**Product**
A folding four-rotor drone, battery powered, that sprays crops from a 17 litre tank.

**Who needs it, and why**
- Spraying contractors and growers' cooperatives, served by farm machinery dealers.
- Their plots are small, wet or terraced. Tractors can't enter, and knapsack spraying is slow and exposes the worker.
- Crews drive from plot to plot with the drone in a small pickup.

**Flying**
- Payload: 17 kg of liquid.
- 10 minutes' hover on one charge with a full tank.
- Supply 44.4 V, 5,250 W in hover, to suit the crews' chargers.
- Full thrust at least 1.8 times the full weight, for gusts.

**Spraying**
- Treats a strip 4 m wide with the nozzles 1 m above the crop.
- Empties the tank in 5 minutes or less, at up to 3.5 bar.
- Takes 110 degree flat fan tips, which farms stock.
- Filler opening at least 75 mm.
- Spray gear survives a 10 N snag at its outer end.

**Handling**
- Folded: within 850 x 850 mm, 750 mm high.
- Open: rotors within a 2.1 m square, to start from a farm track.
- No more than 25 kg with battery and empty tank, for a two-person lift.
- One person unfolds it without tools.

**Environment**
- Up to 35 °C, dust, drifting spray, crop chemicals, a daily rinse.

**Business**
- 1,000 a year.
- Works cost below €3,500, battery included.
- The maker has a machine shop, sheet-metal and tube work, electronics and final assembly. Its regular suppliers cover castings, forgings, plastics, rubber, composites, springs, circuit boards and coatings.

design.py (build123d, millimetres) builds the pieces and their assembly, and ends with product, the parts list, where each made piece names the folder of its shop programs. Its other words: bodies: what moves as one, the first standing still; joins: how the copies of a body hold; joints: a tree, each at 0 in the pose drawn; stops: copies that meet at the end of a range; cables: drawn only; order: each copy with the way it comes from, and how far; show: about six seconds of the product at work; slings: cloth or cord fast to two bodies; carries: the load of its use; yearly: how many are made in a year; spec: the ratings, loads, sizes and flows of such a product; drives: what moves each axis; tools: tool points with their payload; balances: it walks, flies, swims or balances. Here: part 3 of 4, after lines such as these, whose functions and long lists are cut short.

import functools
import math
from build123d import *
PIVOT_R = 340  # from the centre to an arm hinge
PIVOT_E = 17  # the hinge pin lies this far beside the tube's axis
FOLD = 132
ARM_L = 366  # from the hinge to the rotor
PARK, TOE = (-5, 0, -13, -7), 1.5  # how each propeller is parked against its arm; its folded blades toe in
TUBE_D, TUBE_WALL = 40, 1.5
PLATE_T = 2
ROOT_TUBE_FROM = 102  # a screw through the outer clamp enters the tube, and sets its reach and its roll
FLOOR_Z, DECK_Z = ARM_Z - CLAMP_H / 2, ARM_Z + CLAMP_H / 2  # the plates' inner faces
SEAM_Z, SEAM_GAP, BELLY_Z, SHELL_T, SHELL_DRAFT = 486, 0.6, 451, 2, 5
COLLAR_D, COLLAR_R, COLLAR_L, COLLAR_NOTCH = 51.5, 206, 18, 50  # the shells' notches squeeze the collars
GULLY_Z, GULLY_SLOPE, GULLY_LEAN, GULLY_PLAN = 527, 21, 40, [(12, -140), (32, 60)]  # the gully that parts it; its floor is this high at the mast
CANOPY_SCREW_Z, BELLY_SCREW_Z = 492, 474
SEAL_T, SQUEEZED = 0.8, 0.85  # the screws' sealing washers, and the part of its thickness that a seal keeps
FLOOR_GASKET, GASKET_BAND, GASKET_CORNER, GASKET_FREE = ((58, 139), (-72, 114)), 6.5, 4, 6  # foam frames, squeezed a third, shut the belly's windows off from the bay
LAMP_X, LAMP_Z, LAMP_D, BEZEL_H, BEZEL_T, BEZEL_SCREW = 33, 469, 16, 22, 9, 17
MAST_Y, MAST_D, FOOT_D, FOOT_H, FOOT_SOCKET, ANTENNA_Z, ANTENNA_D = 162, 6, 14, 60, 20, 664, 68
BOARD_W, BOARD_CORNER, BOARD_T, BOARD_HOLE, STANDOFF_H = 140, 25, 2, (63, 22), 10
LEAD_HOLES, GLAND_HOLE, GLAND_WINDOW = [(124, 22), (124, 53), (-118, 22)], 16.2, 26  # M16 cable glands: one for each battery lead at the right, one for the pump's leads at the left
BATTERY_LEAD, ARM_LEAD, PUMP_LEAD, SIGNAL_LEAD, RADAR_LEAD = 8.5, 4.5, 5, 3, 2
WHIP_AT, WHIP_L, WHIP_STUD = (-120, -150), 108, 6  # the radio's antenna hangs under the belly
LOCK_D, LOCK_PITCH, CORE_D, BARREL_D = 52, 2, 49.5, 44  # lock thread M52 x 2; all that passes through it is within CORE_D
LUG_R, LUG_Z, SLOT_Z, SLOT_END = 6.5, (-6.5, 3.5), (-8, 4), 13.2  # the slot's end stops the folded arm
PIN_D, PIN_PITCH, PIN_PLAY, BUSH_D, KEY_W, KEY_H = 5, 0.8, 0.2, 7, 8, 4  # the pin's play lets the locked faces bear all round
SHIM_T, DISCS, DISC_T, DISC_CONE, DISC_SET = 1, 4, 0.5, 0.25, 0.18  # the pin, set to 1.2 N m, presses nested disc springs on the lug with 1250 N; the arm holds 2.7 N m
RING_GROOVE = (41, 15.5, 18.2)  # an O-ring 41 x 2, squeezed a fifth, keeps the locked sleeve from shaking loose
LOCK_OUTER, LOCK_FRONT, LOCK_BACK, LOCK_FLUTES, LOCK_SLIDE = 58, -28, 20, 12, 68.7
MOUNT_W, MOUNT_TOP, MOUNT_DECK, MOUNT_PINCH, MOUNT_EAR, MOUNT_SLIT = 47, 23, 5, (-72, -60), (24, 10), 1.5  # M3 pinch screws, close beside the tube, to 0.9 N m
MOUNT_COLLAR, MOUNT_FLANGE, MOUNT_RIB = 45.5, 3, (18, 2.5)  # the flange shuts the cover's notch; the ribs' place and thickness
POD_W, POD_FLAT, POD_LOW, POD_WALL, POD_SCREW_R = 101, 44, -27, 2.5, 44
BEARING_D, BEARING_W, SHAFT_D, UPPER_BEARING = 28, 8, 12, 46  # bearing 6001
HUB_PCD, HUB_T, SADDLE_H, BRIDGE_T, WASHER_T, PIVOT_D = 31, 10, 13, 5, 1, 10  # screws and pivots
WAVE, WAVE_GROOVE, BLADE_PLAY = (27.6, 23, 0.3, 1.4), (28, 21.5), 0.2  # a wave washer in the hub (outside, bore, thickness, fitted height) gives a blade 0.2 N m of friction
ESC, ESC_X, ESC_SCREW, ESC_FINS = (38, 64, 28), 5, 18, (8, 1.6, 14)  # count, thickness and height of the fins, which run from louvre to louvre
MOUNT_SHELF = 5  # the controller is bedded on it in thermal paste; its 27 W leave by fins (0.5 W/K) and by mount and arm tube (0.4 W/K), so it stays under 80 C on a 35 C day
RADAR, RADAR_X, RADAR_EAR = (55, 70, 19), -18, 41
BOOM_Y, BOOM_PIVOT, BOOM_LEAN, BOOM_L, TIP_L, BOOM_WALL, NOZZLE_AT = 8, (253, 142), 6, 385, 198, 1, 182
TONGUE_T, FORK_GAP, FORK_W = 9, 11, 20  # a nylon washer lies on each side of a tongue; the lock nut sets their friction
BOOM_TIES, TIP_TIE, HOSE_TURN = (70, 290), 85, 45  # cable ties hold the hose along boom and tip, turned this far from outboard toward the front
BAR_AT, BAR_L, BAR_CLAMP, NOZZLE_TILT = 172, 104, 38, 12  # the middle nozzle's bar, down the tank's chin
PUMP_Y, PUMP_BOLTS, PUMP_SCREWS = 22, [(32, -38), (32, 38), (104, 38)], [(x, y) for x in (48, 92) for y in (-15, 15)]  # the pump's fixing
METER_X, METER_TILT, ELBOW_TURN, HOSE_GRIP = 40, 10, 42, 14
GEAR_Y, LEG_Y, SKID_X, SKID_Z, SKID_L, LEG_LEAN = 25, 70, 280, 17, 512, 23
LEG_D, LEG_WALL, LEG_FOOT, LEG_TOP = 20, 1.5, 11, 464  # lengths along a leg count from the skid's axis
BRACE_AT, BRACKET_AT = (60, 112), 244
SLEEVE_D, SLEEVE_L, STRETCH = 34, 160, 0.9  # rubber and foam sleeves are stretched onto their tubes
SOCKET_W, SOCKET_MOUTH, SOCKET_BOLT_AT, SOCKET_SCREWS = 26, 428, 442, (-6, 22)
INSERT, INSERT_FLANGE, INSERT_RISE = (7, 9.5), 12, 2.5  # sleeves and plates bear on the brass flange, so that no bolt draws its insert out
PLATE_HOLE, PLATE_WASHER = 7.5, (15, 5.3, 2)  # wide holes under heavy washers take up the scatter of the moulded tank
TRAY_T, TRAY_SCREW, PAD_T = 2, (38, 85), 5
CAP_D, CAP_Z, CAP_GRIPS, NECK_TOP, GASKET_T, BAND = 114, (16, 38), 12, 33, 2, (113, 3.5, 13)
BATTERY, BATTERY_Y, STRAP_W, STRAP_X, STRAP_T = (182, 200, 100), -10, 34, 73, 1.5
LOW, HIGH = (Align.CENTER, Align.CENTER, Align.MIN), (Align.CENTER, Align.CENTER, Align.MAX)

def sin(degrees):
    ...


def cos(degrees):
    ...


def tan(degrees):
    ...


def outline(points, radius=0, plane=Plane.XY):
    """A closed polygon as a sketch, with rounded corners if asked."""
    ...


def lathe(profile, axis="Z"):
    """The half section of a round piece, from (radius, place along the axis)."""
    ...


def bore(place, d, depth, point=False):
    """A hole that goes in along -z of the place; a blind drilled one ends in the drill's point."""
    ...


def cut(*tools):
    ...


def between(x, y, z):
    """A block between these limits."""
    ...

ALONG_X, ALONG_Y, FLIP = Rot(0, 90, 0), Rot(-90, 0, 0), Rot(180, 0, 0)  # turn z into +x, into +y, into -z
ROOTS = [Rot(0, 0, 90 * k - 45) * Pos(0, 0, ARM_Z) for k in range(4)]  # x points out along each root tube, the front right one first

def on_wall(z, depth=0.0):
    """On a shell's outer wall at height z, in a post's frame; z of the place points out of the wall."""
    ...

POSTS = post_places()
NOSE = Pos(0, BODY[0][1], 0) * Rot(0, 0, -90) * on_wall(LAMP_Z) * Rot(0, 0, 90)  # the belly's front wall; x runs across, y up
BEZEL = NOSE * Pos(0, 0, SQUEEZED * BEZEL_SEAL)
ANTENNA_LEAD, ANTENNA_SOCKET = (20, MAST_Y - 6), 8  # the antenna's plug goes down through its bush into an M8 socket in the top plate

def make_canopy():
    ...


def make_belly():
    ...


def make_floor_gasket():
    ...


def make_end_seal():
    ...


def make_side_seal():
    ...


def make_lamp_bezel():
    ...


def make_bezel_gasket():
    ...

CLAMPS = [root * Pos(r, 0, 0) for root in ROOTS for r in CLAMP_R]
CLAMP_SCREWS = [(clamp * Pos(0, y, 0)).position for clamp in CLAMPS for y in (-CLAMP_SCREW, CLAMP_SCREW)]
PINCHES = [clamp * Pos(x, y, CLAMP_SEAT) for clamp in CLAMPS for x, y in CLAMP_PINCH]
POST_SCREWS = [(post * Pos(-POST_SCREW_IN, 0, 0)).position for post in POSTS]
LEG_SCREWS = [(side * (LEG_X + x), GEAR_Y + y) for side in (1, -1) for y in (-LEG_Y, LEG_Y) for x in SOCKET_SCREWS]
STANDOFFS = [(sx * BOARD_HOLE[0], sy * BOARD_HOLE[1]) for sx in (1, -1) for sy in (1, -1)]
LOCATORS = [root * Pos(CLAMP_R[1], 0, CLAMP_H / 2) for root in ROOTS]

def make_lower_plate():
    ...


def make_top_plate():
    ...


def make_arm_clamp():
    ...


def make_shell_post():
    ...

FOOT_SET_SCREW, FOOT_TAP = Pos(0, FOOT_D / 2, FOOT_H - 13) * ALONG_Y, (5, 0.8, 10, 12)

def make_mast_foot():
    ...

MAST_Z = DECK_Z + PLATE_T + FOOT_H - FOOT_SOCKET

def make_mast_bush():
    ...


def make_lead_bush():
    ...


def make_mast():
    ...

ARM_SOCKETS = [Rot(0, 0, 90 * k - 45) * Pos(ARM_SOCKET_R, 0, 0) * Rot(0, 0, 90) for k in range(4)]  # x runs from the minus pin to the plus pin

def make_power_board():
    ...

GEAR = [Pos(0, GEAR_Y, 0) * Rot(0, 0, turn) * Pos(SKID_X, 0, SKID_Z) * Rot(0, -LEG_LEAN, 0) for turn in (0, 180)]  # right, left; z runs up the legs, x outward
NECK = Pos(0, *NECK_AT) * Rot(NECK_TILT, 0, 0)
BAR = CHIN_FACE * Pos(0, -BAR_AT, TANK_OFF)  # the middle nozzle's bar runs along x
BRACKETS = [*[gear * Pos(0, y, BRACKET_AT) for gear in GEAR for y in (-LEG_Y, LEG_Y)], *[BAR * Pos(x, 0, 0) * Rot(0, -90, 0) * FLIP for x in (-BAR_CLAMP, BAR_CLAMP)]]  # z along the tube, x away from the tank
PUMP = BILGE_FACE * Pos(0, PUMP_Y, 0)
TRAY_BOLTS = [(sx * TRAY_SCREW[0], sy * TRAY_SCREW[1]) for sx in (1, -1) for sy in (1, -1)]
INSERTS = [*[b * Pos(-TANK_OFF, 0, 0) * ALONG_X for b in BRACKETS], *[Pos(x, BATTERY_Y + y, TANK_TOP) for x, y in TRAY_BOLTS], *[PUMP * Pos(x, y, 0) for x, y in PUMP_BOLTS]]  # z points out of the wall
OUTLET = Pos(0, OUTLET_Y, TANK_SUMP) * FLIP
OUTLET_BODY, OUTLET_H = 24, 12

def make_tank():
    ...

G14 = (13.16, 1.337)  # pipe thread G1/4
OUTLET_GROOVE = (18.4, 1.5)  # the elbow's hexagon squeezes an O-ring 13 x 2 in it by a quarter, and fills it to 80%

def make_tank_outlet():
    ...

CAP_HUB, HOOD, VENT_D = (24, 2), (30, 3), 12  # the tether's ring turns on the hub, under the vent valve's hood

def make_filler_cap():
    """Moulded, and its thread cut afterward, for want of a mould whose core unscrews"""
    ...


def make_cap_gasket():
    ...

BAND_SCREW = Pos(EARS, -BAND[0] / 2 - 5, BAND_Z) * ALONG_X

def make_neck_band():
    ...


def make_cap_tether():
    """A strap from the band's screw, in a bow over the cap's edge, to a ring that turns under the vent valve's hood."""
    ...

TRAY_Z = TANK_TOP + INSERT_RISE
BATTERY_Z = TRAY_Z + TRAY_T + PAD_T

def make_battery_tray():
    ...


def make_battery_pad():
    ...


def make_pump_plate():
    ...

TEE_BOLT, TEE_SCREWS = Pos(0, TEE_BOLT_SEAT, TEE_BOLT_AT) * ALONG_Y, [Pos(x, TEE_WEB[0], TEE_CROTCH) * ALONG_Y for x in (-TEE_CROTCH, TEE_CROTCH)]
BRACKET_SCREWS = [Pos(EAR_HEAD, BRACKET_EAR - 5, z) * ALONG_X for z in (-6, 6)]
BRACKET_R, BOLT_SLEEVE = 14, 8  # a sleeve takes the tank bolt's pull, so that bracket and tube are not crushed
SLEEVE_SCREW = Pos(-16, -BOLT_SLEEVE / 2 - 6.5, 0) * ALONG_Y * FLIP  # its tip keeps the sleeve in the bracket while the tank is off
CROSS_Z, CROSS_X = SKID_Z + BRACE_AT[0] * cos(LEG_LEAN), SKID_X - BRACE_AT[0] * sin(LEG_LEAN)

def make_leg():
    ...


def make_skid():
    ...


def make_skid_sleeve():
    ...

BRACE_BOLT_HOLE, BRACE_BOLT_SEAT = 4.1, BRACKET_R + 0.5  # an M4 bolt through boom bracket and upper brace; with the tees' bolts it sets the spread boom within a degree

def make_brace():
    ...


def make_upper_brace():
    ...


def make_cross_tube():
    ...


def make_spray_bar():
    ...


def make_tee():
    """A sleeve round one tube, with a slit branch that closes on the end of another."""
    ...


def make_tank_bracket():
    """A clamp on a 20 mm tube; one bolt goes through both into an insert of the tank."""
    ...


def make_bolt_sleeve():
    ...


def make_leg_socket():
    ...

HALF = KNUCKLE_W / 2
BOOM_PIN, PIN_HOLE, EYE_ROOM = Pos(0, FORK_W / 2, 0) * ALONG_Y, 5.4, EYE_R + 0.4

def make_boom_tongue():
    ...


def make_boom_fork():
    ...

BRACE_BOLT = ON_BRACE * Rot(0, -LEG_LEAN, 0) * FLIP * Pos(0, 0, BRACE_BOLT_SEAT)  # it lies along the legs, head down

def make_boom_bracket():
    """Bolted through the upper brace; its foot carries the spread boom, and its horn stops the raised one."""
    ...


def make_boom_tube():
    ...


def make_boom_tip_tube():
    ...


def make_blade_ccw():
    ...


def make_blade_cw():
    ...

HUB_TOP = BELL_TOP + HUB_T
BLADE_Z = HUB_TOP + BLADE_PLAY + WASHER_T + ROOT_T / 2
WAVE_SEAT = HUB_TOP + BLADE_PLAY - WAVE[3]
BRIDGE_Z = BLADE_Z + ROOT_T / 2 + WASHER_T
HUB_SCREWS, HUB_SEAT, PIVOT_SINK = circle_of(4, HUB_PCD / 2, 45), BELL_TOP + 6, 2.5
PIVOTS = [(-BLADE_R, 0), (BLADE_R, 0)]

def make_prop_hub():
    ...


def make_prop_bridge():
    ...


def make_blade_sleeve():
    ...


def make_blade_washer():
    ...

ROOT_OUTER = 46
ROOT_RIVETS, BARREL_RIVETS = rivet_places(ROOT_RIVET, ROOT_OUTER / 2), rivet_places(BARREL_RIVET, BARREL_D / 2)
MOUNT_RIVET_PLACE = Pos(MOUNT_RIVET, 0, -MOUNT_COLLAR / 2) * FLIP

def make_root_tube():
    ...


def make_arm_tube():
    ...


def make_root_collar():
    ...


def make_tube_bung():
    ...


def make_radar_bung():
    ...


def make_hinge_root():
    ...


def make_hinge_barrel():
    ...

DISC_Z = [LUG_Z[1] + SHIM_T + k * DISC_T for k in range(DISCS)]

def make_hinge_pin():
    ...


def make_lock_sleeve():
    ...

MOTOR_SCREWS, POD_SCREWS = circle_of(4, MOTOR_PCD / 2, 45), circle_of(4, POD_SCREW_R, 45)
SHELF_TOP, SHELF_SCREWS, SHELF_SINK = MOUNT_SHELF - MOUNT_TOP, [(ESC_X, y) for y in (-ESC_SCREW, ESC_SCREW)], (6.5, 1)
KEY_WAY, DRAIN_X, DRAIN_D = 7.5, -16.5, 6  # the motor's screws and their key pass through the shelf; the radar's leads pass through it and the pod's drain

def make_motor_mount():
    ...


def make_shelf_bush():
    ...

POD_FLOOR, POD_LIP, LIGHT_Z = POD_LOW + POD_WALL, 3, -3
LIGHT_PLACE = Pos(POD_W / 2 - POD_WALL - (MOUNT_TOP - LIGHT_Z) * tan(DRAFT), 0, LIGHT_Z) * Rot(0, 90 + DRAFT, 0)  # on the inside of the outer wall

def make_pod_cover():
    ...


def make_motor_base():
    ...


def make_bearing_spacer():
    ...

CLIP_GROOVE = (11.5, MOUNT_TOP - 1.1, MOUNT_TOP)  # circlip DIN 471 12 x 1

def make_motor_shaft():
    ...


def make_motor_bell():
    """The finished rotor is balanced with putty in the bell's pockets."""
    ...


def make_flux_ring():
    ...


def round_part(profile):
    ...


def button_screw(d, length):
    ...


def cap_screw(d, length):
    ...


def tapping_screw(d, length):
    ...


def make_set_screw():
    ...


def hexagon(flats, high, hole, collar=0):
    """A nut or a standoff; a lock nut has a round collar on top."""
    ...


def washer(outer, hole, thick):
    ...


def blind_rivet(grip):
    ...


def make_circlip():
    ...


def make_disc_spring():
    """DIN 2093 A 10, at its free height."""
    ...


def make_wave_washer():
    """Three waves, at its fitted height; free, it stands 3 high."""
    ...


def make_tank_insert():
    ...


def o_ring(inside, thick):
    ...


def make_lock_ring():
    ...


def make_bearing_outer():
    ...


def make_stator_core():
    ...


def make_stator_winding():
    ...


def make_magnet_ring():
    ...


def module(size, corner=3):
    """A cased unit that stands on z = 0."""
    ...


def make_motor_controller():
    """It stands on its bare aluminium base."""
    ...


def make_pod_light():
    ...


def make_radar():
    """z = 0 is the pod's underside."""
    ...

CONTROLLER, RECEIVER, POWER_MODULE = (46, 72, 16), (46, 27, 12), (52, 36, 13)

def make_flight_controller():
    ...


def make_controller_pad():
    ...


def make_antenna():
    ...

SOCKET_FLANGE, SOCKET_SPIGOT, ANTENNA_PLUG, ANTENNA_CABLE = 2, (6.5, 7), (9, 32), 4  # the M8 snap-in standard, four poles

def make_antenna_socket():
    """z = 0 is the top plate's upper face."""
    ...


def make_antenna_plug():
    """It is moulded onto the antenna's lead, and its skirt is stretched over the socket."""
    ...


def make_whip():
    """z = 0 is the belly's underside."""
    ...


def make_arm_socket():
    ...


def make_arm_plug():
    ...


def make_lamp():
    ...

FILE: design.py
def make_camera():
    return round_part([(0, 0), (LAMP_D / 2, 0), (LAMP_D / 2, 7), (6, 7), (6, 11), (4.5, 11), (4, 10), (0, 10.5)])


GLAND_THREAD, GLAND_FLATS, GLAND_NUT, GLAND_BORE, GLAND_SEAL = (16, 1.5, 7), 19, (22, 5), 10.8, 13.2  # an M16 x 1.5 cable gland; z = 0 is the plate's underside, and the lead leaves along z
GLAND_RING, GLAND_HEX, GLAND_NECK, GLAND_H = 1, 5.5, 15, 23  # the heights at which ring, hexagon, neck and dome end
PUMP_GLAND_HOLES = [(-1.6, -1.6, PUMP_LEAD), (-1, 3, SIGNAL_LEAD), (3, -1, SIGNAL_LEAD)]


def make_gland_body():
    r, end = GLAND_THREAD[0] / 2, -GLAND_THREAD[2]
    with BuildPart() as body:
        with Locations((0, 0, GLAND_RING)):
            add(hexagon(GLAND_FLATS, GLAND_HEX - GLAND_RING, GLAND_SEAL))
        revolve(lathe([(GLAND_BORE / 2, end), (r - 0.7, end), (r, end + 0.7), (r, GLAND_NECK), (GLAND_SEAL / 2, GLAND_NECK), (GLAND_SEAL / 2, GLAND_HEX), (GLAND_BORE / 2, GLAND_HEX)]), Axis.Z)
    return body.part


def make_gland_dome():
    r, low, mouth = GLAND_THREAD[0] / 2, GLAND_HEX + 1, GLAND_BORE / 2 + 0.3
    with BuildPart() as dome:
        with Locations((0, 0, low)):
            add(hexagon(GLAND_FLATS, GLAND_NECK - low, 2 * r))
        with BuildSketch(Plane.XZ):
            with BuildLine():
                Polyline((mouth + 0.5, GLAND_H), (mouth, GLAND_H), (mouth, GLAND_H - 1.5), (GLAND_SEAL / 2, GLAND_NECK + 1), (r, GLAND_NECK + 0.4), (r, GLAND_NECK), (r + 1.1, GLAND_NECK))
                RadiusArc((r + 1.1, GLAND_NECK), (mouth + 0.5, GLAND_H), -12)
            make_face()
        revolve(axis=Axis.Z)
    return dome.part


def gland_seal(holes):
    """The dome's cone squeezes it onto the leads."""
    r = GLAND_SEAL / 2 + 0.3
    with BuildPart() as seal:
        revolve(lathe([(0, GLAND_HEX), (r, GLAND_HEX), (r, GLAND_NECK + 1), (GLAND_BORE / 2 + 0.4, GLAND_H - 1.5), (0, GLAND_H - 1.5)]), Axis.Z)
        cut(*[bore(Pos(x, y, GLAND_H), d, GLAND_H) for x, y, d in holes])
    return seal.part


BATTERY_END, PLUG_AT, PLUG_COLLAR = 6, (46, 32), (9, 24, 46)  # the plug's place along and up the battery's right side; its socket's collar stands out, and is so wide and high
PLUG, PLUG_HOOD = (9, 20, 34), 23  # the plug's length outside the socket, its width and height; its hood's length
PLUG_NOSE, PLUG_PIN, PLUG_PITCH = (20, 16, 30), (10, 16), 15  # the nose's length, width and height; two 10 mm contacts for 150 A
LATCH_W, LATCH_Z, LATCH_TIP, LATCH_BARB = 10, (18.2, 19.7), -7, (-3.5, 0.8)  # a thumb latch on top of the plug catches in the collar
PLUG_MOUTH = Pos(BATTERY[0] / 2 + PLUG_COLLAR[0], *PLUG_AT)
PLUG_POLES = [Pos(0, 0, z) * ALONG_X for z in (PLUG_PITCH / 2, -PLUG_PITCH / 2)]  # minus, plus


def plug_section(size, x=0, grow=0.0):
    """Across the plug; two corners are cut off at the plus end, as the key."""
    y, z, key = size[1] / 2 + grow, size[2] / 2 + grow, 4
    return outline([(y, z), (-y, z), (-y, key - z), (key - y, -z), (y - key, -z), (y, key - z)], 1, Plane.YZ.offset(x))


def battery_socket():
    """The socket in the battery's side, and the room in it; x = 0 is its mouth."""
    deep, latch = PLUG_NOSE[0] + 0.5, (-LATCH_W / 2 - 0.3, LATCH_W / 2 + 0.3)
    with BuildPart() as collar:
        extrude(plug_section(PLUG_COLLAR), deep, dir=(-1, 0, 0))
    with BuildPart() as room:
        extrude(plug_section(PLUG_NOSE, grow=0.2), deep, dir=(-1, 0, 0))
        add([between((LATCH_TIP - 1, 0), latch, (PLUG_NOSE[2] / 2, LATCH_Z[1] + 0.2)), between((LATCH_TIP - 1, LATCH_BARB[0] + 0.2), latch, (LATCH_Z[0], PLUG_COLLAR[2] / 2))])
        cut(*[bore(Pos(PLUG_PIN[1] - deep, 0, 0) * pole, *PLUG_PIN) for pole in PLUG_POLES])
    return PLUG_MOUTH * collar.part, PLUG_MOUTH * room.part


def make_battery():
    """A plain black case; a bright plate is let into each side."""
    (wide, long, high), (collar, room) = BATTERY, battery_socket()
    with BuildPart() as case:
        with BuildSketch(Plane.XZ):
            RectangleRounded(wide, high, 3, align=(Align.CENTER, Align.MIN))
        extrude(amount=long / 2, both=True)
        cut(*[between(x, (BATTERY_END - long / 2, long / 2 - BATTERY_END), (3, high - 3)) for x in ((wide / 2 - 2, wide), (-wide, 2 - wide / 2))])
        add(collar)
        cut(room)
    return case.part


def make_battery_side(socket):
    (wide, long, high), (collar, _) = BATTERY, battery_socket()
    with BuildPart() as side:
        add(between((wide / 2 - 2, wide / 2 - 1), (BATTERY_END - long / 2, long / 2 - BATTERY_END), (3, high - 3)))
        if socket:
            cut(collar)
    return side.part


def make_battery_plug():
    (low, high), (back, barb), root = LATCH_Z, LATCH_BARB, PLUG[0] - 2
    latch = [(PLUG[0], PLUG[2] / 2), (PLUG[0], high), (back, high), (back, high + barb), (back - 1, high + barb), (LATCH_TIP, high - 0.3), (LATCH_TIP, low), (root, low), (root, PLUG[2] / 2)]
    with BuildPart() as plug:
        extrude(plug_section(PLUG_NOSE), PLUG_NOSE[0], dir=(-1, 0, 0))
        chamfer(plug.faces().sort_by(Axis.X)[0].edges(), 0.6)
        extrude(plug_section(PLUG), PLUG[0], dir=(1, 0, 0))
        extrude(outline(latch, plane=Plane.XZ), LATCH_W / 2, both=True)
        cut(*[bore(Pos(PLUG_PIN[1] - PLUG_NOSE[0], 0, 0) * pole, PLUG_PIN[0] - 0.04, PLUG_PIN[1]) for pole in PLUG_POLES])  # its contacts grip the pins
    return plug.part


def make_plug_hood():
    """It covers the solder cups, grips both leads, and is what the hand pulls."""
    end = PLUG[0] + PLUG_HOOD
    with BuildPart() as hood:
        loft([plug_section(PLUG, PLUG[0]).face(), plug_section(PLUG, end, -2).face()])
        cut(*[bore(Pos(end, 0, 0) * pole, BATTERY_LEAD, PLUG_HOOD) for pole in PLUG_POLES])
    return hood.part


def make_battery_strap():
    high = BATTERY_Z + BATTERY[2] - TRAY_Z
    with BuildPart() as strap:
        with BuildSketch(Plane.YZ):
            with Locations((0, high / 2)):
                RectangleRounded(BATTERY[1] + 2 * STRAP_T, high + 2 * STRAP_T, STRAP_T)
                Rectangle(BATTERY[1], high, mode=Mode.SUBTRACT)
        extrude(amount=STRAP_W / 2, both=True)
    return strap.part

PUMP_AXIS, PUMP_OUT, PUMP_IN, PUMP_PORT = 26, 94, 80, 34  # over its plate; the ports' places along it, and their reach
PUMP_INLET, PUMP_OUTLET = Pos(PUMP_IN, PUMP_PORT, PUMP_AXIS) * ALONG_Y, Pos(PUMP_OUT, -PUMP_PORT, PUMP_AXIS) * ALONG_Y * FLIP


def make_pump():
    """Motor, gear case and head, along x; it stands on z = 0."""
    with BuildPart() as pump:
        with Locations((0, 0, PUMP_AXIS)):
            add(round_part([(0, -15), (21, -15), (24, -12), (24, 36), (22, 36), (22, 40), (0, 40)]).rotate(Axis.Y, 90))
        with BuildSketch(Plane.YZ.offset(40)):
            RectangleRounded(48, 2 * PUMP_AXIS - 2, 5, align=(Align.CENTER, Align.MIN))
        extrude(amount=68)
        with BuildSketch(Plane.YZ.offset(68)):
            RectangleRounded(52, 2 * PUMP_AXIS, 5, align=(Align.CENTER, Align.MIN))
        extrude(amount=4)  # the diaphragm's flange
        add([bore(PUMP_OUTLET, 17, 12), bore(PUMP_INLET, 19, 14)])
        cut(bore(PUMP_OUTLET, 8, HOSE_GRIP), *mouth(PUMP_INLET, 12))
        cut(bore(PUMP_INLET, 8, PUMP_PORT), bore(PUMP_OUTLET, 5, PUMP_PORT), between((PUMP_IN - 5, PUMP_OUT + 5), (-5, 5), (PUMP_AXIS - 14, PUMP_AXIS + 14)))  # the head's chamber
        cut(*[bore(Pos(x, y, 0) * FLIP, 4, 9) for x, y in PUMP_SCREWS])
    return pump.part


def make_pump_heat_sink():
    """The ribbed heat sink of the pump's controller, on a band round the motor."""
    with BuildPart() as guard:
        with BuildSketch(Plane.YZ.offset(36)):
            with Locations((0, PUMP_AXIS)):
                Circle(24)
                Circle(22, mode=Mode.SUBTRACT)
        extrude(amount=4)
        add([between((18, 66), (-20, 20), (2 * PUMP_AXIS - 2, 2 * PUMP_AXIS + 4)), between((36, 40), (-8, 8), (2 * PUMP_AXIS - 3.5, 2 * PUMP_AXIS))])
        cut(*[between((x, x + 6), (-20, 20), (2 * PUMP_AXIS + 1, 2 * PUMP_AXIS + 4)) for x in (24, 39, 54)])
    return guard.part


def push_collar(hose):
    """The release collar of a push-in fitting; z = 0 is the fitting's mouth."""
    return round_part([(hose / 2 + r, z) for r, z in ((0.1, -4), (1.6, -4), (1.6, -3), (1, -3), (1, 1), (3.5, 1), (3.5, 4), (0.1, 4))])


def mouth(place, hose, depth=HOSE_GRIP):
    """What a push-in fitting has bored for its collar and hose."""
    return [bore(place, hose + 2, 4), bore(place * Pos(0, 0, -3), hose + 3.2, 1), bore(place, hose - 0.06, depth)]


SPLIT_MOUTHS = [Pos(x, -20, 0) * Rot(0, 90 if x > 0 else -90, 0) for x in (-22, 22)]


def make_hose_tee():
    """A push-in tee with a stem, which points to +y and goes into the pump."""
    with BuildPart() as tee:
        add(bore(SPLIT_MOUTHS[1], 15, 44))
        add(bore(Pos(0, 0, 0) * ALONG_Y, 13, 20))
        add(bore(Pos(0, 13, 0) * ALONG_Y, 8, 13))
        cut(bore(SPLIT_MOUTHS[1], 5.5, 44), bore(Pos(0, 13, 0) * ALONG_Y, 5, 33), *[hole for place in SPLIT_MOUTHS for hole in mouth(place, 8)])
    return tee.part


ELBOW_MOUTH, ELBOW_FLATS, ELBOW_STUD = Pos(27, 0, 17.5) * ALONG_X, 21, 9


def make_elbow_stud():
    with BuildPart() as stud:
        add(hexagon(ELBOW_FLATS, 5.5, 8.4))
        revolve(lathe([(4.2, -ELBOW_STUD), (G14[0] / 2 - 0.8, -ELBOW_STUD), (G14[0] / 2, 0.8 - ELBOW_STUD), (G14[0] / 2, 0), (5.2, 0), (5.2, 8), (6.2, 8), (6.2, 9.5), (4.2, 9.5)]), Axis.Z)
    return stud.part


def make_elbow_body():
    with BuildPart() as body:
        with Locations((0, 0, 5.5)):
            Cylinder(10.5, 21, align=LOW)
        fillet(body.edges().group_by(Axis.Z)[-1], 5)
        add(bore(ELBOW_MOUTH, 19, 27))
        cut(bore(Pos(0, 0, 5.5) * FLIP, 10.4, 4), bore(Pos(0, 0, 8) * FLIP, 12.4, 1.5), bore(Pos(0, 0, 5.5) * FLIP, 8.4, 15), bore(ELBOW_MOUTH, 8, 27), *mouth(ELBOW_MOUTH, 12))
    return body.part


def pipe_clip(wide):
    """A moulded clip for a 20 mm tube that runs along y."""
    with BuildPart() as clip:
        with BuildSketch(Plane.XZ):
            Circle(LEG_D / 2 + 3.5)
            with Locations((LEG_D / 2 + 4, 0)):
                Rectangle(9, 10)
            Circle(LEG_D / 2, mode=Mode.SUBTRACT)
            Rectangle(LEG_D, 1, align=(Align.MIN, Align.CENTER), mode=Mode.SUBTRACT)
        extrude(amount=wide / 2, both=True)
        with Locations((LEG_D / 2 + 5.5, 0, 5)):
            Cone(2.7, 1.8, 1.6, align=LOW)  # its screw
    return clip.part


METER_MOUTHS = [Pos(x, 0, -23) * Rot(0, 90 if x > 0 else -90, 0) for x in (-27, 27)]


def make_flow_meter():
    with BuildPart() as meter:
        add(pipe_clip(18))
        add(bore(METER_MOUTHS[1], 19, 54))
        add(between((-13, 13), (-12, 12), (-33, -12)))
        cut(bore(METER_MOUTHS[1], 8, 54), *[hole for place in METER_MOUTHS for hole in mouth(place, 12)])
    return meter.part


FEED_Z, FEED_REACH, NOZZLE_END = -24, 25, -66
FEEDS = [Pos(0, y, FEED_Z) * Rot(-90 if y > 0 else 90, 0, 0) for y in (-FEED_REACH, FEED_REACH)]
G18 = (9.73, 0.907)  # pipe thread G1/8


def make_nozzle_body():
    """Clip, feed pipe, stem and the diaphragm drip valve that stands out at a slant."""
    valve = Pos(0, 0, -36) * Rot(-125, 0, 0)
    with BuildPart() as body:
        add(pipe_clip(20))
        revolve(lathe([(0, -12), (8, -12), (8, NOZZLE_END + 6), (9, NOZZLE_END + 6), (9, NOZZLE_END - 6), (0, NOZZLE_END - 6)]), Axis.Z)
        add(bore(FEEDS[1], 14, 2 * FEED_REACH))
        with Locations(valve):
            add(round_part([(0, 0), (6.5, 0), (8, 26), (12, 28), (12, 32), (0, 32)]))
        with BuildSketch(Plane(valve).offset(32)) as knob:
            RegularPolygon(14.5, 8)
            fillet(knob.vertices(), 3)
        extrude(amount=11)
        with Locations(valve * Pos(0, 0, 43)):
            Cone(2.7, 1.8, 1.3, align=LOW)  # the screw in its knob
        cut(bore(FEEDS[1], 6, 2 * FEED_REACH), bore(Pos(0, 0, FEED_Z), 5, 60), *[bore(place, G18[0], 8) for place in FEEDS])
    return body.part


def make_nozzle_cap():
    with BuildPart() as cap:
        revolve(lathe([(9, NOZZLE_END), (12, NOZZLE_END), (12, NOZZLE_END - 9), (10, NOZZLE_END - 20), (4, NOZZLE_END - 20), (4, NOZZLE_END - 8), (9, NOZZLE_END - 8)]), Axis.Z)
        with BuildSketch(Plane.XY.offset(NOZZLE_END)):
            with PolarLocations(12, 6):
                Rectangle(4, 3)
        extrude(amount=-9)  # grip ribs
    return cap.part


def make_nozzle_tip():
    with BuildPart() as tip:
        revolve(lathe([(2.5, NOZZLE_END - 6), (7.5, NOZZLE_END - 6), (7.5, NOZZLE_END - 8), (4, NOZZLE_END - 8), (4, NOZZLE_END - 26), (2.5, NOZZLE_END - 28), (0.6, NOZZLE_END - 28), (0.6, NOZZLE_END - 25), (2.5, NOZZLE_END - 23)]), Axis.Z)
        cut(between((-0.5, 0.5), (-5, 5), (NOZZLE_END - 29, NOZZLE_END - 26.5)))  # spreads the fan
    return tip.part


FITTING_L, FITTING_SEAL, FITTING_STUD = 24, 1.5, 7.5  # every G1/8 fitting and plug bears on a sealing ring


def make_hose_fitting():
    with BuildPart() as fitting:
        add(hexagon(14, 9, 5))
        revolve(lathe([(2.5, -FITTING_STUD), (G18[0] / 2 - 0.6, -FITTING_STUD), (G18[0] / 2, 0.6 - FITTING_STUD), (G18[0] / 2, 0), (6.7, 0), (6.7, FITTING_L), (2.5, FITTING_L)]), Axis.Z)
        cut(*mouth(Pos(0, 0, FITTING_L), 8))
    return fitting.part


def make_feed_plug():
    with BuildPart() as plug:
        revolve(lathe([(0, -FITTING_STUD), (G18[0] / 2 - 0.6, -FITTING_STUD), (G18[0] / 2, 0.6 - FITTING_STUD), (G18[0] / 2, 0), (0, 0)]), Axis.Z)
        with BuildSketch():
            RegularPolygon(7, 6, major_radius=False)
        extrude(amount=12 - FITTING_SEAL)
    return plug.part


def make_vent_valve():
    """Its hood lies on the cap's hub, its bead catches under the cap's roof, and its bill hangs in the neck."""
    top, under, r, (hood, high) = CAP_Z[1] + CAP_HUB[1], CAP_Z[1] - 1, VENT_D / 2, HOOD
    return round_part([(0, top + high + 1.5), (4, top + high + 1.2), (6.5, top + high), (hood / 2 - 1.5, top + high), (hood / 2, top + high - 1.5), (hood / 2, top), (r, top), (r, under), (r + 0.8, under),
                       (r, under - 1.5), (1, under - 9), (0, under - 9)])


TIE_REACH, TIE_BUNDLE, TIE = 14, 4.6, (3.6, 1.2)  # a tie goes round a 20 mm tube and the leads or the hose that lie this far beside its axis


def make_cable_tie():
    lean = math.degrees(math.asin((LEG_D / 2 - TIE_BUNDLE) / TIE_REACH))

    def loop(grow):
        circles = ((0, LEG_D / 2 + grow), (TIE_REACH, TIE_BUNDLE + grow))
        a, b = [(x + r * sin(lean), r * cos(lean)) for x, r in circles]
        with BuildSketch() as sketch:
            with BuildLine():
                ThreePointArc(a, (-circles[0][1], 0), (a[0], -a[1]))
                Line((a[0], -a[1]), (b[0], -b[1]))
                ThreePointArc((b[0], -b[1]), (TIE_REACH + circles[1][1], 0), b)
                Line(b, a)
            make_face()
        return sketch.sketch

    with BuildPart() as tie:
        extrude(loop(TIE[1]) - loop(0), TIE[0] / 2, both=True)
        add(between((-LEG_D / 2 - 4.5, -LEG_D / 2 - 0.6), (-3, 3), (-3, 3)))  # its head
    return tie.part


def make_tube_plug():
    inside = LEG_D / 2 - LEG_WALL
    return round_part([(0, 2), (LEG_D / 2 - 1, 2), (LEG_D / 2, 1), (LEG_D / 2, 0), (inside + 0.04, 0), (inside + 0.04, -7), (inside - 1, -8), (inside - 2, -8), (inside - 2, 0), (0, 0)])


def hose(d, inside, start, end, leads, *points):
    """It leaves the mouths of two fittings straight, for about the leads, and curves towards the points."""
    (a, b, c), (f, e, g) = ([(place * Pos(0, 0, z)).position for z in (0.2 - HOSE_GRIP, 5, 5 + lead)] for place, lead in zip((start, end), leads))
    with BuildLine() as path:
        Line(a, b)
        Bezier(b, c, *points, g, e)
        Line(e, f)
    with BuildPart() as part:
        for size, mode in ((d, Mode.ADD), (inside, Mode.SUBTRACT)):
            with BuildSketch(Plane(a, z_dir=b - a)):
                Circle(size / 2)
            sweep(path=path.line, mode=mode)
    return part.part


# ---------------------------------------------------------------- places

FOUR, BOTH = range(4), range(2)
HINGES = [root * Pos(PIVOT_R, 0, 0) for root in ROOTS]
PINS = [hinge * Pos(0, -PIVOT_E, 0) for hinge in HINGES]
ARMS = [pin * Rot(0, 0, -FOLD) * Pos(0, PIVOT_E, 0) for pin in PINS]
PODS = [arm * Pos(ARM_L, 0, 0) for arm in ARMS]
ROTORS = [pod * Rot(0, 0, 90 + park) for pod, park in zip(PODS, PARK)]
BOLTS = [rotor * Pos(x, y, 0) for rotor in ROTORS for x, y in PIVOTS]
BLADES = [bolt * Pos(0, 0, BLADE_Z) * Rot(0, 0, 90 + (TOE if k % 2 else -TOE)) for k, bolt in enumerate(BOLTS)]
BEARINGS = (MOUNT_TOP, UPPER_BEARING)
LEGS = [gear * Pos(0, y, 0) for gear in GEAR for y in (-LEG_Y, LEG_Y)]


def tee_place(origin, branch, heads):
    return Location(Plane(origin, Vector(heads).cross(Vector(branch)), branch))


TEES = [gear * place for gear in GEAR for place in (*[tee_place((0, y, 0), (0, 0, 1), (1, 0, 0)) for y in (-LEG_Y, LEG_Y)],
                                                    *[tee_place((0, y, at), (0, -y / LEG_Y, 0), (1, 0, 0)) for y in (-LEG_Y, LEG_Y) for at in BRACE_AT],
                                                    Pos(0, 0, BRACE_AT[0]) * Rot(0, LEG_LEAN, 0) * tee_place((0, 0, 0), (-1, 0, 0), (0, 0, -1)))]
BOOM_FEET = [Pos(0, BOOM_Y, 0) * Rot(0, 0, turn) * Pos(BOOM_PIVOT[0], 0, BOOM_PIVOT[1]) for turn in (0, 180)]
BOOMS = [foot * Rot(0, -BOOM_LEAN, 0) for foot in BOOM_FEET]
KNUCKLES = [boom * Pos(0, 0, BOOM_L) for boom in BOOMS]
TIPS = [knuckle * Rot(0, 180, 0) for knuckle in KNUCKLES]
BOOM_JOINTS = [place for pair in zip(BOOMS, KNUCKLES) for place in pair]
NOZZLES = [*[tip * Location(Plane((HALF, 0, NOZZLE_AT), (0, -1, 0), (-1, 0, 0))) for tip in TIPS], Pos(BAR.position) * Rot(-NOZZLE_TILT, 0, 0) * Rot(0, 0, -90)]
FITTINGS = [feed * Pos(0, 0, FITTING_SEAL) for feed in (*[nozzle * FEEDS[0] for nozzle in NOZZLES], NOZZLES[2] * FEEDS[1])]
FEED_PLUGS = [nozzle * FEEDS[1] * Pos(0, 0, FITTING_SEAL) for nozzle in NOZZLES[:2]]
FITTING_MOUTHS = [place * Pos(0, 0, FITTING_L) for place in FITTINGS]
PUMP_FOOT = PUMP * Pos(0, 0, INSERT_RISE + TRAY_T)
HOSE_TEE = PUMP_FOOT * Pos(PUMP_OUT, -PUMP_PORT, PUMP_AXIS)
ELBOW = OUTLET * Pos(0, 0, OUTLET_H) * Rot(0, 0, -ELBOW_TURN)
METER = Pos(METER_X, GEAR_Y, CROSS_Z) * Rot(METER_TILT, 0, 0) * Location(Plane((0, 0, 0), (0, 1, 0), (0, 0, -1)))
LEG_TIES = [LEGS[3] * Pos(0, 0, at) * Rot(0, 0, -90) * FLIP for at in (380, 290, 180)]  # z runs the way of the leads, x toward them
CROSS_TIES = [Pos(x, GEAR_Y, CROSS_Z) * ALONG_X * Rot(0, 0, -90) for x in (-160, -30, 140)]
FRONT = (-1, 1)  # the way along y, in the right and in the left boom's frame, that is the craft's front
HOSE_TIES = [[link * Pos(HALF, 0, at) * Rot(0, 0, FRONT[s] * HOSE_TURN) for link, at in (*[(BOOMS[s], at) for at in BOOM_TIES], (TIPS[s], TIP_TIE))] for s in BOTH]
GLANDS = [Pos(x, y, FLOOR_Z - PLATE_T) * FLIP for x, y in LEAD_HOLES]
BUNGS = [root * Pos(ROOT_TUBE_FROM, 0, 0) for root in ROOTS]
PACK = Pos(0, BATTERY_Y, BATTERY_Z)
PLUG_PLACE = PACK * PLUG_MOUTH
TRAY_SEATS, PUMP_SEATS = [Pos(x, BATTERY_Y + y, TRAY_Z + TRAY_T) for x, y in TRAY_BOLTS], [PUMP_FOOT * Pos(x, y, 0) for x, y in PUMP_BOLTS]
BOARD_Z = FLOOR_Z + STANDOFF_H
BOARD_TOP = BOARD_Z + BOARD_T
RECEIVER_AT, POWER_MODULE_AT = (-32, -118), (30, -118)
ON_BOARD, ANTENNA_PORT = Pos(0, 0, BOARD_TOP), Pos(*ANTENNA_LEAD, DECK_Z + PLATE_T)
GASKET_X, GASKET_Y = (sum(limits) / 2 for limits in FLOOR_GASKET)

if __name__ == "__main__":
    clamp, post, collar, tee, bracket = make_arm_clamp(), make_shell_post(), make_root_collar(), make_tee(), make_tank_bracket()
    root_tube, hinge_root, barrel, sleeve, arm_tube = make_root_tube(), make_hinge_root(), make_hinge_barrel(), make_lock_sleeve(), make_arm_tube()
    mount, cover, base, spacer, shaft, bell, flux = make_motor_mount(), make_pod_cover(), make_motor_base(), make_bearing_spacer(), make_motor_shaft(), make_motor_bell(), make_flux_ring()
    core, winding, magnets, circlip, controller, light = make_stator_core(), make_stator_winding(), make_magnet_ring(), make_circlip(), make_motor_controller(), make_pod_light()
    outer_ring, inner_ring = make_bearing_outer(), washer(17.1, SHAFT_D, BEARING_W)
    hub, bridge, pivot, blade_washer, blade_cw, blade_ccw = make_prop_hub(), make_prop_bridge(), make_blade_sleeve(), make_blade_washer(), make_blade_cw(), make_blade_ccw()
    leg, socket, skid, foam, brace = make_leg(), make_leg_socket(), make_skid(), make_skid_sleeve(), make_brace()
    boom_bracket, tongue, fork, boom_tube, tip_tube = make_boom_bracket(), make_boom_tongue(), make_boom_fork(), make_boom_tube(), make_boom_tip_tube()
    nozzle, nozzle_cap, nozzle_tip, fitting, plug = make_nozzle_body(), make_nozzle_cap(), make_nozzle_tip(), make_hose_fitting(), make_feed_plug()
    small_collar, large_collar, lamp, strap = push_collar(8), push_collar(12), make_lamp(), make_battery_strap()
    gland, dome, gland_ring, gland_nut = make_gland_body(), make_gland_dome(), washer(GLAND_FLATS, GLAND_HOLE, GLAND_RING), hexagon(*GLAND_NUT, GLAND_THREAD[0])
    plate_washer = washer(*PLATE_WASHER)
    lead_seal, upper_brace, nut_3 = gland_seal([(0, 0, BATTERY_LEAD)]), make_upper_brace(), hexagon(5.5, 2.4, 3, 1.6)
    root_rivet, barrel_rivet, mount_rivet = (blind_rivet((d - TUBE_D) / 2 + TUBE_WALL) for d in (ROOT_OUTER, BARREL_D, MOUNT_COLLAR))
    bush, friction_washer, shim, disc = washer(BUSH_D, PIN_D + 0.04, 10), washer(12.5, BUSH_D + 0.1, LUG_Z[0] - SLOT_Z[0]), washer(10, 5.2, SHIM_T), make_disc_spring()
    lock_ring, tube_bung, washer_5, insert, bolt_sleeve = make_lock_ring(), make_tube_bung(), washer(10, 5.3, 1), make_tank_insert(), make_bolt_sleeve()
    pin, wave, arm_socket, arm_plug, fitting_seal = make_hinge_pin(), make_wave_washer(), make_arm_socket(), make_arm_plug(), washer(14, 10, FITTING_SEAL)
    end_seal, side_seal, floor_gasket = make_end_seal(), make_side_seal(), make_floor_gasket()
    nut_4, nut_5, standoff = hexagon(7, 3.2, 4, 1.8), hexagon(8, 4.7, 5, 1.5), hexagon(5.5, STANDOFF_H, 3)
    tube_plug, cable_tie, seal, under_plate = make_tube_plug(), make_cable_tie(), washer(6, 3, SEAL_T), FLOOR_Z - PLATE_T
    assembly = Compound(children=[
        Pos(0, 0, under_plate) * make_lower_plate(),  # Lower plate-1
        Pos(0, 0, DECK_Z) * make_top_plate(),  # Top plate-1
        make_canopy(),  # Canopy-1
        make_belly(),  # Belly-1
        *[Rot(0, 0, turn) * end_seal for turn in (0, 180)],  # End seal
        *[Rot(0, 0, turn) * side_seal for turn in (0, 180)],  # Side seal
        *[Pos(side * GASKET_X, GASKET_Y, BELLY_Z + SHELL_T) * floor_gasket for side in (1, -1)],  # Floor gasket
        *[place * clamp for place in CLAMPS],  # Arm clamp
        *[place * button_screw(4, 6) for place in LOCATORS],  # Locating screw
        *[place * cap_screw(3, 20) for place in PINCHES],  # Clamp screw
        *[Pos(p.X, p.Y, under_plate) * FLIP * button_screw(4, 10) for p in CLAMP_SCREWS],  # Lower plate screw
        *[Pos(p.X, p.Y, DECK_Z + PLATE_T) * button_screw(4, 10) for p in CLAMP_SCREWS],  # Top plate screw
        *[place * post for place in POSTS],  # Shell post
        *[Pos(p.X, p.Y, under_plate) * FLIP * button_screw(3, 8) for p in POST_SCREWS],  # Post screw
        *[place * on_wall(z) * seal for z in (BELLY_SCREW_Z, CANOPY_SCREW_Z) for place in POSTS],  # Sealing washer
        *[place * on_wall(BELLY_SCREW_Z, -SQUEEZED * SEAL_T) * button_screw(3, 8) for place in POSTS],  # Belly screw
        *[place * on_wall(CANOPY_SCREW_Z, -SQUEEZED * SEAL_T) * button_screw(3, 8) for place in POSTS],  # Canopy screw
        NOSE * make_bezel_gasket(),  # Bezel gasket-1
        BEZEL * make_lamp_bezel(),  # Lamp bezel-1
        *[NOSE * Pos(x, 0, -SHELL_T) * FLIP * tapping_screw(2.9, 9.5) for x in (-BEZEL_SCREW, BEZEL_SCREW)],  # Bezel screw
        *[BEZEL * Pos(x, 0, 2) * lamp for x in (-LAMP_X, LAMP_X)],  # Lamp
        BEZEL * Pos(0, 0, 2) * make_camera(),  # Camera-1
        *[place * gland for place in GLANDS],  # Gland body
        *[place * gland_ring for place in GLANDS],  # Gland ring
        *[place * Pos(0, 0, -PLATE_T) * FLIP * gland_nut for place in GLANDS],  # Gland locknut
        *[place * lead_seal for place in GLANDS[:2]],  # Gland seal
        GLANDS[2] * gland_seal(PUMP_GLAND_HOLES),  # Gland insert-1
        *[place * dome for place in GLANDS],  # Gland dome
        *[Pos(x, y, FLOOR_Z) * standoff for x, y in STANDOFFS],  # Standoff
        *[Pos(x, y, under_plate) * FLIP * button_screw(3, 6) for x, y in STANDOFFS],  # Standoff screw
        Pos(0, 0, BOARD_Z) * make_power_board(),  # Power board-1
        *[Pos(x, y, BOARD_TOP) * button_screw(3, 6) for x, y in STANDOFFS],  # Board screw
        *[ON_BOARD * place * arm_socket for place in ARM_SOCKETS],  # Arm socket
        *[ON_BOARD * place * arm_plug for place in ARM_SOCKETS],  # Arm plug
        Pos(0, 0, BOARD_TOP) * make_controller_pad(),  # Controller pad-1
        Pos(0, 0, BOARD_TOP + PAD_T) * make_flight_controller(),  # Flight controller-1
        Pos(*RECEIVER_AT, FLOOR_Z) * module(RECEIVER),  # Receiver-1
        Pos(*WHIP_AT, BELLY_Z) * make_whip(),  # Whip antenna-1
        Pos(*WHIP_AT, BELLY_Z + SHELL_T) * hexagon(10, 3.2, WHIP_STUD),  # Whip nut-1
        Pos(*POWER_MODULE_AT, FLOOR_Z) * module(POWER_MODULE),  # Power module-1
        Pos(0, MAST_Y, DECK_Z + PLATE_T) * make_mast_foot(),  # Mast foot-1
        Pos(0, MAST_Y, DECK_Z) * FLIP * button_screw(5, 10),  # Foot screw-1
        Pos(0, MAST_Y, GULLY_Z) * make_mast_bush(),  # Mast bush-1
        Pos(*ANTENNA_LEAD, round(GULLY_Z + (MAST_Y - ANTENNA_LEAD[1]) * tan(GULLY_SLOPE))) * make_lead_bush(),  # Lead bush-1
        Pos(0, MAST_Y, MAST_Z) * make_mast(),  # Mast-1
        Pos(0, MAST_Y + FOOT_D / 2, DECK_Z + PLATE_T + FOOT_SET_SCREW.position.Z) * ALONG_Y * make_set_screw(),  # Mast set screw-1
        Pos(0, MAST_Y, ANTENNA_Z) * make_antenna(),  # Antenna-1
        ANTENNA_PORT * make_antenna_socket(),  # Antenna socket-1
        ANTENNA_PORT * Pos(0, 0, -PLATE_T) * FLIP * hexagon(10, 2.5, ANTENNA_SOCKET),  # Antenna socket nut-1
        ANTENNA_PORT * Pos(0, 0, SOCKET_FLANGE) * make_antenna_plug(),  # Antenna plug-1
        *[place * root_tube for place in HINGES],  # Root tube
        *[place * Pos(COLLAR_R, 0, 0) * ALONG_X * collar for place in ROOTS],  # Root collar
        BUNGS[0] * make_radar_bung(),  # Radar bung-1
        *[place * tube_bung for place in BUNGS[1:]],  # Tube bung
        *[place * hinge_root for place in HINGES],  # Hinge root
        *[place * at * root_rivet for place in HINGES for at in ROOT_RIVETS],  # Root rivet
        *[place * Pos(0, 0, LUG_Z[0] - 1) * bush for place in PINS],  # Hinge bush
        *[place * Pos(0, 0, SLOT_Z[0]) * friction_washer for place in PINS],  # Friction washer
        *[place * Pos(0, 0, LUG_Z[1]) * shim for place in PINS],  # Hinge shim
        *[place * Pos(0, 0, z) * disc for place in PINS for z in DISC_Z],  # Disc spring
        *[place * pin for place in PINS],  # Hinge pin
        *[place * barrel for place in ARMS],  # Hinge barrel
        *[place * Pos(sum(RING_GROOVE[1:]) / 2, 0, 0) * ALONG_X * lock_ring for place in ARMS],  # Lock ring
        *[place * Pos(LOCK_SLIDE, 0, 0) * sleeve for place in ARMS],  # Lock sleeve
        *[place * at * barrel_rivet for place in ARMS for at in BARREL_RIVETS],  # Barrel rivet
        *[place * arm_tube for place in ARMS],  # Arm tube
        *[place * mount for place in PODS],  # Motor mount
        *[place * Pos(x, *MOUNT_EAR) * button_screw(3, 20) for place in PODS for x in MOUNT_PINCH],  # Mount screw
        *[place * MOUNT_RIVET_PLACE * mount_rivet for place in PODS],  # Mount rivet
        *[place * base for place in PODS],  # Motor base
        *[place * Pos(x, y, MOUNT_TOP - MOUNT_DECK) * FLIP * cap_screw(4, 12) for place in PODS for x, y in MOTOR_SCREWS],  # Motor screw
        *[place * core for place in PODS],  # Stator core
        *[place * winding for place in PODS],  # Stator winding
        *[place * Pos(0, 0, z) * outer_ring for place in PODS for z in BEARINGS],  # Bearing outer ring
        *[place * Pos(0, 0, z) * inner_ring for place in PODS for z in BEARINGS],  # Bearing inner ring
        *[place * Pos(0, 0, MOUNT_TOP + BEARING_W) * spacer for place in PODS],  # Bearing spacer
        *[place * shaft for place in ROTORS],  # Motor shaft
        *[place * Pos(0, 0, CLIP_GROOVE[1] + 0.05) * circlip for place in ROTORS],  # Shaft circlip
        *[place * bell for place in ROTORS],  # Motor bell
        *[place * flux for place in ROTORS],  # Flux ring
        *[place * magnets for place in ROTORS],  # Magnet ring
        *[place * cover for place in PODS],  # Pod cover
        *[place * Pos(x, y, MOUNT_TOP - POD_LIP) * FLIP * cap_screw(3, 8) for place in PODS for x, y in POD_SCREWS],  # Pod screw
        *[place * Pos(ESC_X, 0, SHELF_TOP) * controller for place in PODS],  # Motor controller
        *[place * Pos(x, y, SHELF_SINK[1] - MOUNT_TOP) * FLIP * button_screw(3, 10) for place in PODS for x, y in SHELF_SCREWS],  # Controller screw
        *[place * LIGHT_PLACE * light for place in PODS],  # Pod light
        PODS[0] * Pos(DRAIN_X, 0, SHELF_TOP - MOUNT_SHELF / 2) * make_shelf_bush(),  # Shelf bush-1
        PODS[0] * Pos(RADAR_X, 0, POD_LOW) * make_radar(),  # Radar-1
        *[PODS[0] * Pos(RADAR_X, y, POD_LOW - 4) * FLIP * tapping_screw(2.9, 13) for y in (-RADAR_EAR, RADAR_EAR)],  # Radar screw
        *[place * hub for place in ROTORS],  # Prop hub
        *[place * Pos(x, y, HUB_SEAT) * cap_screw(4, 12) for place in ROTORS for x, y in HUB_SCREWS],  # Hub screw
        *[place * Pos(0, 0, HUB_TOP - PIVOT_SINK) * pivot for place in BOLTS],  # Blade sleeve
        *[place * Pos(0, 0, z) * blade_washer for place in BOLTS for z in (HUB_TOP + BLADE_PLAY, BRIDGE_Z - WASHER_T)],  # Blade washer
        *[place * Pos(0, 0, WAVE_SEAT) * wave for place in BOLTS],  # Wave washer
        *[BLADES[k] * blade_cw for k in (0, 1, 4, 5)],  # Blade CW
        *[BLADES[k] * blade_ccw for k in (2, 3, 6, 7)],  # Blade CCW
        *[place * Pos(0, 0, BRIDGE_Z) * bridge for place in ROTORS],  # Prop bridge
        *[place * Pos(0, 0, BRIDGE_Z + BRIDGE_T) * button_screw(6, 25) for place in BOLTS],  # Blade screw
        *[place * leg for place in LEGS],  # Leg
        *[place * socket for place in LEGS],  # Leg socket
        *[place * Pos(0, SOCKET_W / 2, SOCKET_BOLT_AT) * ALONG_Y * cap_screw(4, 35) for place in LEGS],  # Leg bolt
        *[place * Pos(0, -SOCKET_W / 2, SOCKET_BOLT_AT) * ALONG_Y * FLIP * nut_4 for place in LEGS],  # Leg nut

        *[Pos(x, y, FLOOR_Z) * button_screw(4, 10) for x, y in LEG_SCREWS],  # Socket screw
        *[gear * ALONG_Y * skid for gear in GEAR],  # Skid
        *[gear * Pos(0, y, 0) * ALONG_Y * foam for gear in GEAR for y in (-SKID_L / 2, SKID_L / 2 - SLEEVE_L)],  # Skid sleeve
        *[gear * Pos(0, 0, BRACE_AT[0]) * ALONG_Y * brace for gear in GEAR],  # Brace
        *[gear * Pos(0, 0, BRACE_AT[1]) * Rot(0, 0, turn) * ALONG_Y * upper_brace for gear, turn in zip(GEAR, (0, 180))],  # Upper brace
        Pos(0, GEAR_Y, CROSS_Z) * ALONG_X * make_cross_tube(),  # Cross tube-1
        *[place * tee for place in TEES],  # Tee
        *[place * at * tapping_screw(2.9, 13) for place in TEES for at in TEE_SCREWS],  # Tee screw
        *[place * TEE_BOLT * button_screw(3, 30) for place in TEES],  # Tee bolt
        *[place * Rot(0, 0, 180) * TEE_BOLT * nut_3 for place in TEES],  # Tee nut
        *[place * bracket for place in BRACKETS],  # Tank bracket
        *[place * at * tapping_screw(3.5, 13) for place in BRACKETS for at in BRACKET_SCREWS],  # Bracket screw
        *[place * ALONG_X * bolt_sleeve for place in BRACKETS],  # Bolt sleeve
        *[place * SLEEVE_SCREW * tapping_screw(2.9, 6.5) for place in BRACKETS],  # Sleeve screw
        *[place * Pos(BRACKET_R, 0, 0) * ALONG_X * washer_5 for place in BRACKETS],  # Tank washer
        *[place * Pos(BRACKET_R + 1, 0, 0) * ALONG_X * button_screw(5, 45) for place in BRACKETS],  # Tank bolt
        make_tank(),  # Tank-1
        *[place * insert for place in INSERTS],  # Tank insert
        OUTLET * make_tank_outlet(),  # Tank outlet-1
        NECK * Pos(0, 0, NECK_TOP) * make_cap_gasket(),  # Cap gasket-1
        NECK * make_filler_cap(),  # Filler cap-1
        NECK * make_vent_valve(),  # Vent valve-1
        NECK * make_neck_band(),  # Neck band-1
        NECK * make_cap_tether(),  # Cap tether-1
        NECK * BAND_SCREW * tapping_screw(3.5, 19),  # Band screw-1
        Pos(0, BATTERY_Y, TRAY_Z) * make_battery_tray(),  # Battery tray-1
        *[place * plate_washer for place in TRAY_SEATS + PUMP_SEATS],  # Plate washer
        *[place * Pos(0, 0, PLATE_WASHER[2]) * button_screw(5, 10) for place in TRAY_SEATS],  # Tray screw
        Pos(0, BATTERY_Y, TRAY_Z + TRAY_T) * make_battery_pad(),  # Battery pad-1
        PACK * make_battery(),  # Battery-1
        PACK * make_battery_side(True),  # Battery right side-1
        PACK * Rot(0, 0, 180) * make_battery_side(False),  # Battery left side-1
        *[Pos(x, BATTERY_Y, TRAY_Z) * strap for x in (-STRAP_X, STRAP_X)],  # Battery strap
        PLUG_PLACE * make_battery_plug(),  # Battery plug-1
        PLUG_PLACE * make_plug_hood(),  # Plug hood-1
        PUMP * Pos(0, 0, INSERT_RISE) * make_pump_plate(),  # Pump plate-1
        *[place * Pos(0, 0, PLATE_WASHER[2]) * button_screw(5, 10) for place in PUMP_SEATS],  # Pump plate screw
        PUMP_FOOT * make_pump(),  # Pump-1
        PUMP_FOOT * make_pump_heat_sink(),  # Pump heat sink-1
        *[PUMP_FOOT * Pos(x, y, -TRAY_T) * FLIP * button_screw(4, 8) for x, y in PUMP_SCREWS],  # Pump screw
        HOSE_TEE * make_hose_tee(),  # Hose tee-1
        *[HOSE_TEE * place * small_collar for place in SPLIT_MOUTHS],  # Hose tee collar
        ELBOW * Pos(0, 0, -OUTLET_GROOVE[1] / 2) * o_ring(13, 2),  # Outlet ring-1
        ELBOW * make_elbow_stud(),  # Elbow stud-1
        ELBOW * make_elbow_body(),  # Elbow body-1
        ELBOW * ELBOW_MOUTH * large_collar,  # Elbow collar-1
        METER * make_flow_meter(),  # Flow meter-1
        *[METER * place * large_collar for place in METER_MOUTHS],  # Meter collar
        PUMP_FOOT * PUMP_INLET * large_collar,  # Pump collar-1
        hose(12, 8, ELBOW * ELBOW_MOUTH, METER * METER_MOUTHS[0], (19, 11)),  # Tank hose-1
        hose(12, 8, METER * METER_MOUTHS[1], PUMP_FOOT * PUMP_INLET, (50, 27), (88, 114, 110)),  # Suction hose-1
        hose(8, 5.5, HOSE_TEE * SPLIT_MOUTHS[1], FITTING_MOUTHS[3], (33, 36), (20, -87, 74), (115, -126, 115)),  # Pressure hose-1
        BAR * Rot(0, -90, 0) * make_spray_bar(),  # Spray bar-1
        *[BAR * Rot(0, turn, 0) * Pos(0, 0, BAR_L / 2) * tube_plug for turn in (90, -90)],  # Bar plug
        *[gear * Rot(turn, 0, 0) * Pos(0, 0, SKID_L / 2) * tube_plug for gear in GEAR for turn in (90, -90)],  # Skid plug
        *[place * cable_tie for place in (*LEG_TIES, *CROSS_TIES, *HOSE_TIES[0], *HOSE_TIES[1])],  # Cable tie
        *[place * boom_bracket for place in BOOM_FEET],  # Boom bracket
        *[place * BRACE_BOLT * button_screw(4, 35) for place in BOOM_FEET],  # Brace bolt
        *[place * BRACE_BOLT * Pos(0, 0, -2 * BRACE_BOLT_SEAT) * FLIP * nut_4 for place in BOOM_FEET],  # Brace nut
        *[place * tongue for pair in zip(BOOMS, TIPS) for place in pair],  # Boom tongue
        *[place * fork for place in KNUCKLES],  # Boom fork
        *[place * Pos(HALF, 0, 0) * boom_tube for place in BOOMS],  # Boom tube
        *[place * Pos(HALF, 0, 0) * tip_tube for place in TIPS],  # Boom tip tube
        *[place * BOOM_PIN * button_screw(5, 30) for place in BOOM_JOINTS],  # Boom bolt
        *[place * Pos(0, y, 0) * ALONG_Y * washer_5 for place in BOOM_JOINTS for y in (-FORK_GAP / 2, TONGUE_T / 2)],  # Boom washer
        *[place * Pos(0, -FORK_W / 2, 0) * ALONG_Y * FLIP * nut_5 for place in BOOM_JOINTS],  # Boom nut
        *[place * nozzle for place in NOZZLES],  # Nozzle body
        *[place * nozzle_cap for place in NOZZLES],  # Nozzle cap
        *[place * nozzle_tip for place in NOZZLES],  # Nozzle tip
        *[place * fitting for place in FITTINGS],  # Hose fitting
        *[place * FLIP * fitting_seal for place in FITTINGS + FEED_PLUGS],  # Fitting seal
        *[place * small_collar for place in FITTING_MOUTHS],  # Fitting collar
        *[place * plug for place in FEED_PLUGS],  # Feed plug
    ])


# ---------------------------------------------------------------- product

def point(place, x=0, y=0, z=0):
    return [round(v, 3) for v in (place * Pos(x, y, z)).position]


def way(place, x=0, y=0, z=1):
    return [round(v, 5) for v in ((place * Pos(x, y, z)).position - place.position).normalized()]


def one(piece, k=0):
    return f"{piece}-{k + 1}"


def some(piece, count, k=0):
    """The k-th lot of so many copies."""
    return [one(piece, count * k + i) for i in range(count)]


def each(k, *pieces):
    return [one(piece, k) for piece in pieces]


def blade_name(k):
    return one("Blade CCW" if k // 2 % 2 else "Blade CW", k // 4 * 2 + k % 2)


def made(name, material, finish, **more):
    return name, {"folder": name.lower().replace(" ", "_"), "material": material, "finish": finish, **more}


def bought(name, what, material, finish, grams, **more):
    return name, {"bought": what, "material": material, "finish": finish, "grams": grams, **more}


def thread(male, d, pitch, start, end):
    return {"male": male, "d": d, "pitch": pitch, "from": list(start), "to": list(end)}


AL, AL7, BLACK, DARK, NYLON, BLUE = "aluminium 6061-T6", "aluminium 7075-T6", "#1d1d20 anodised", "black plastic", "#1f1f21 plastic", "#1468cf plastic"
SCREWS = {"ISO7380 M3x6": ["Standoff screw", "Board screw"], "ISO7380 M3x8": ["Post screw", "Belly screw", "Canopy screw"], "ISO7380 M4x8": ["Pump screw"],
          "ISO7380 M4x6": ["Locating screw"], "ISO4035 M6": ["Whip nut"], "ISO7380 M3x10": ["Controller screw"], "ISO7380 M3x30": ["Tee bolt"], "ISO10511 M3": ["Tee nut"], "ISO7380 M4x35": ["Brace bolt"],
          "ISO7380 M4x10": ["Lower plate screw", "Top plate screw", "Socket screw"], "ISO7380 M3x20": ["Mount screw"], "ISO7380 M5x10": ["Foot screw", "Tray screw", "Pump plate screw"],
          "ISO7380 M5x30": ["Boom bolt"], "ISO7380 M5x45": ["Tank bolt"], "ISO7380 M6x25": ["Blade screw"], "ISO4762 M3x8": ["Pod screw"], "ISO4762 M4x12": ["Motor screw", "Hub screw"],
          "ISO4762 M3x20": ["Clamp screw"], "ISO4762 M4x35": ["Leg bolt"], "ISO7089 M5": ["Tank washer"], "ISO4026 M3x4": ["Mast set screw"], "ISO10511 M4": ["Leg nut", "Brace nut"], "ISO7040 M5": ["Boom nut"],
          "TAPPING 2.9x6.5": ["Sleeve screw"], "TAPPING 2.9x9.5": ["Bezel screw"], "TAPPING 2.9x13": ["Radar screw", "Tee screw"], "TAPPING 3.5x13": ["Bracket screw"], "TAPPING 3.5x19": ["Band screw"]}
BLACKENED = ("Tee screw", "Tee nut")
STANDARD = {"NYLON M5": ["Boom washer"], "ORING 41x2": ["Lock ring"], "ORING 13x2": ["Outlet ring"], "BEARING 6001": ["Bearing outer ring", "Bearing inner ring"]}
MOTOR_KIT, PACK_NAME = "frameless brushless outrunner motor, stator 96 x 20, 36 slots, 42 poles, 100 KV, 44 V 85 A, rated 4.2 N m at 35 C", "battery pack in a hard case, lithium, 12S 44.4 V 22 Ah 25C, with protection and thermistor"
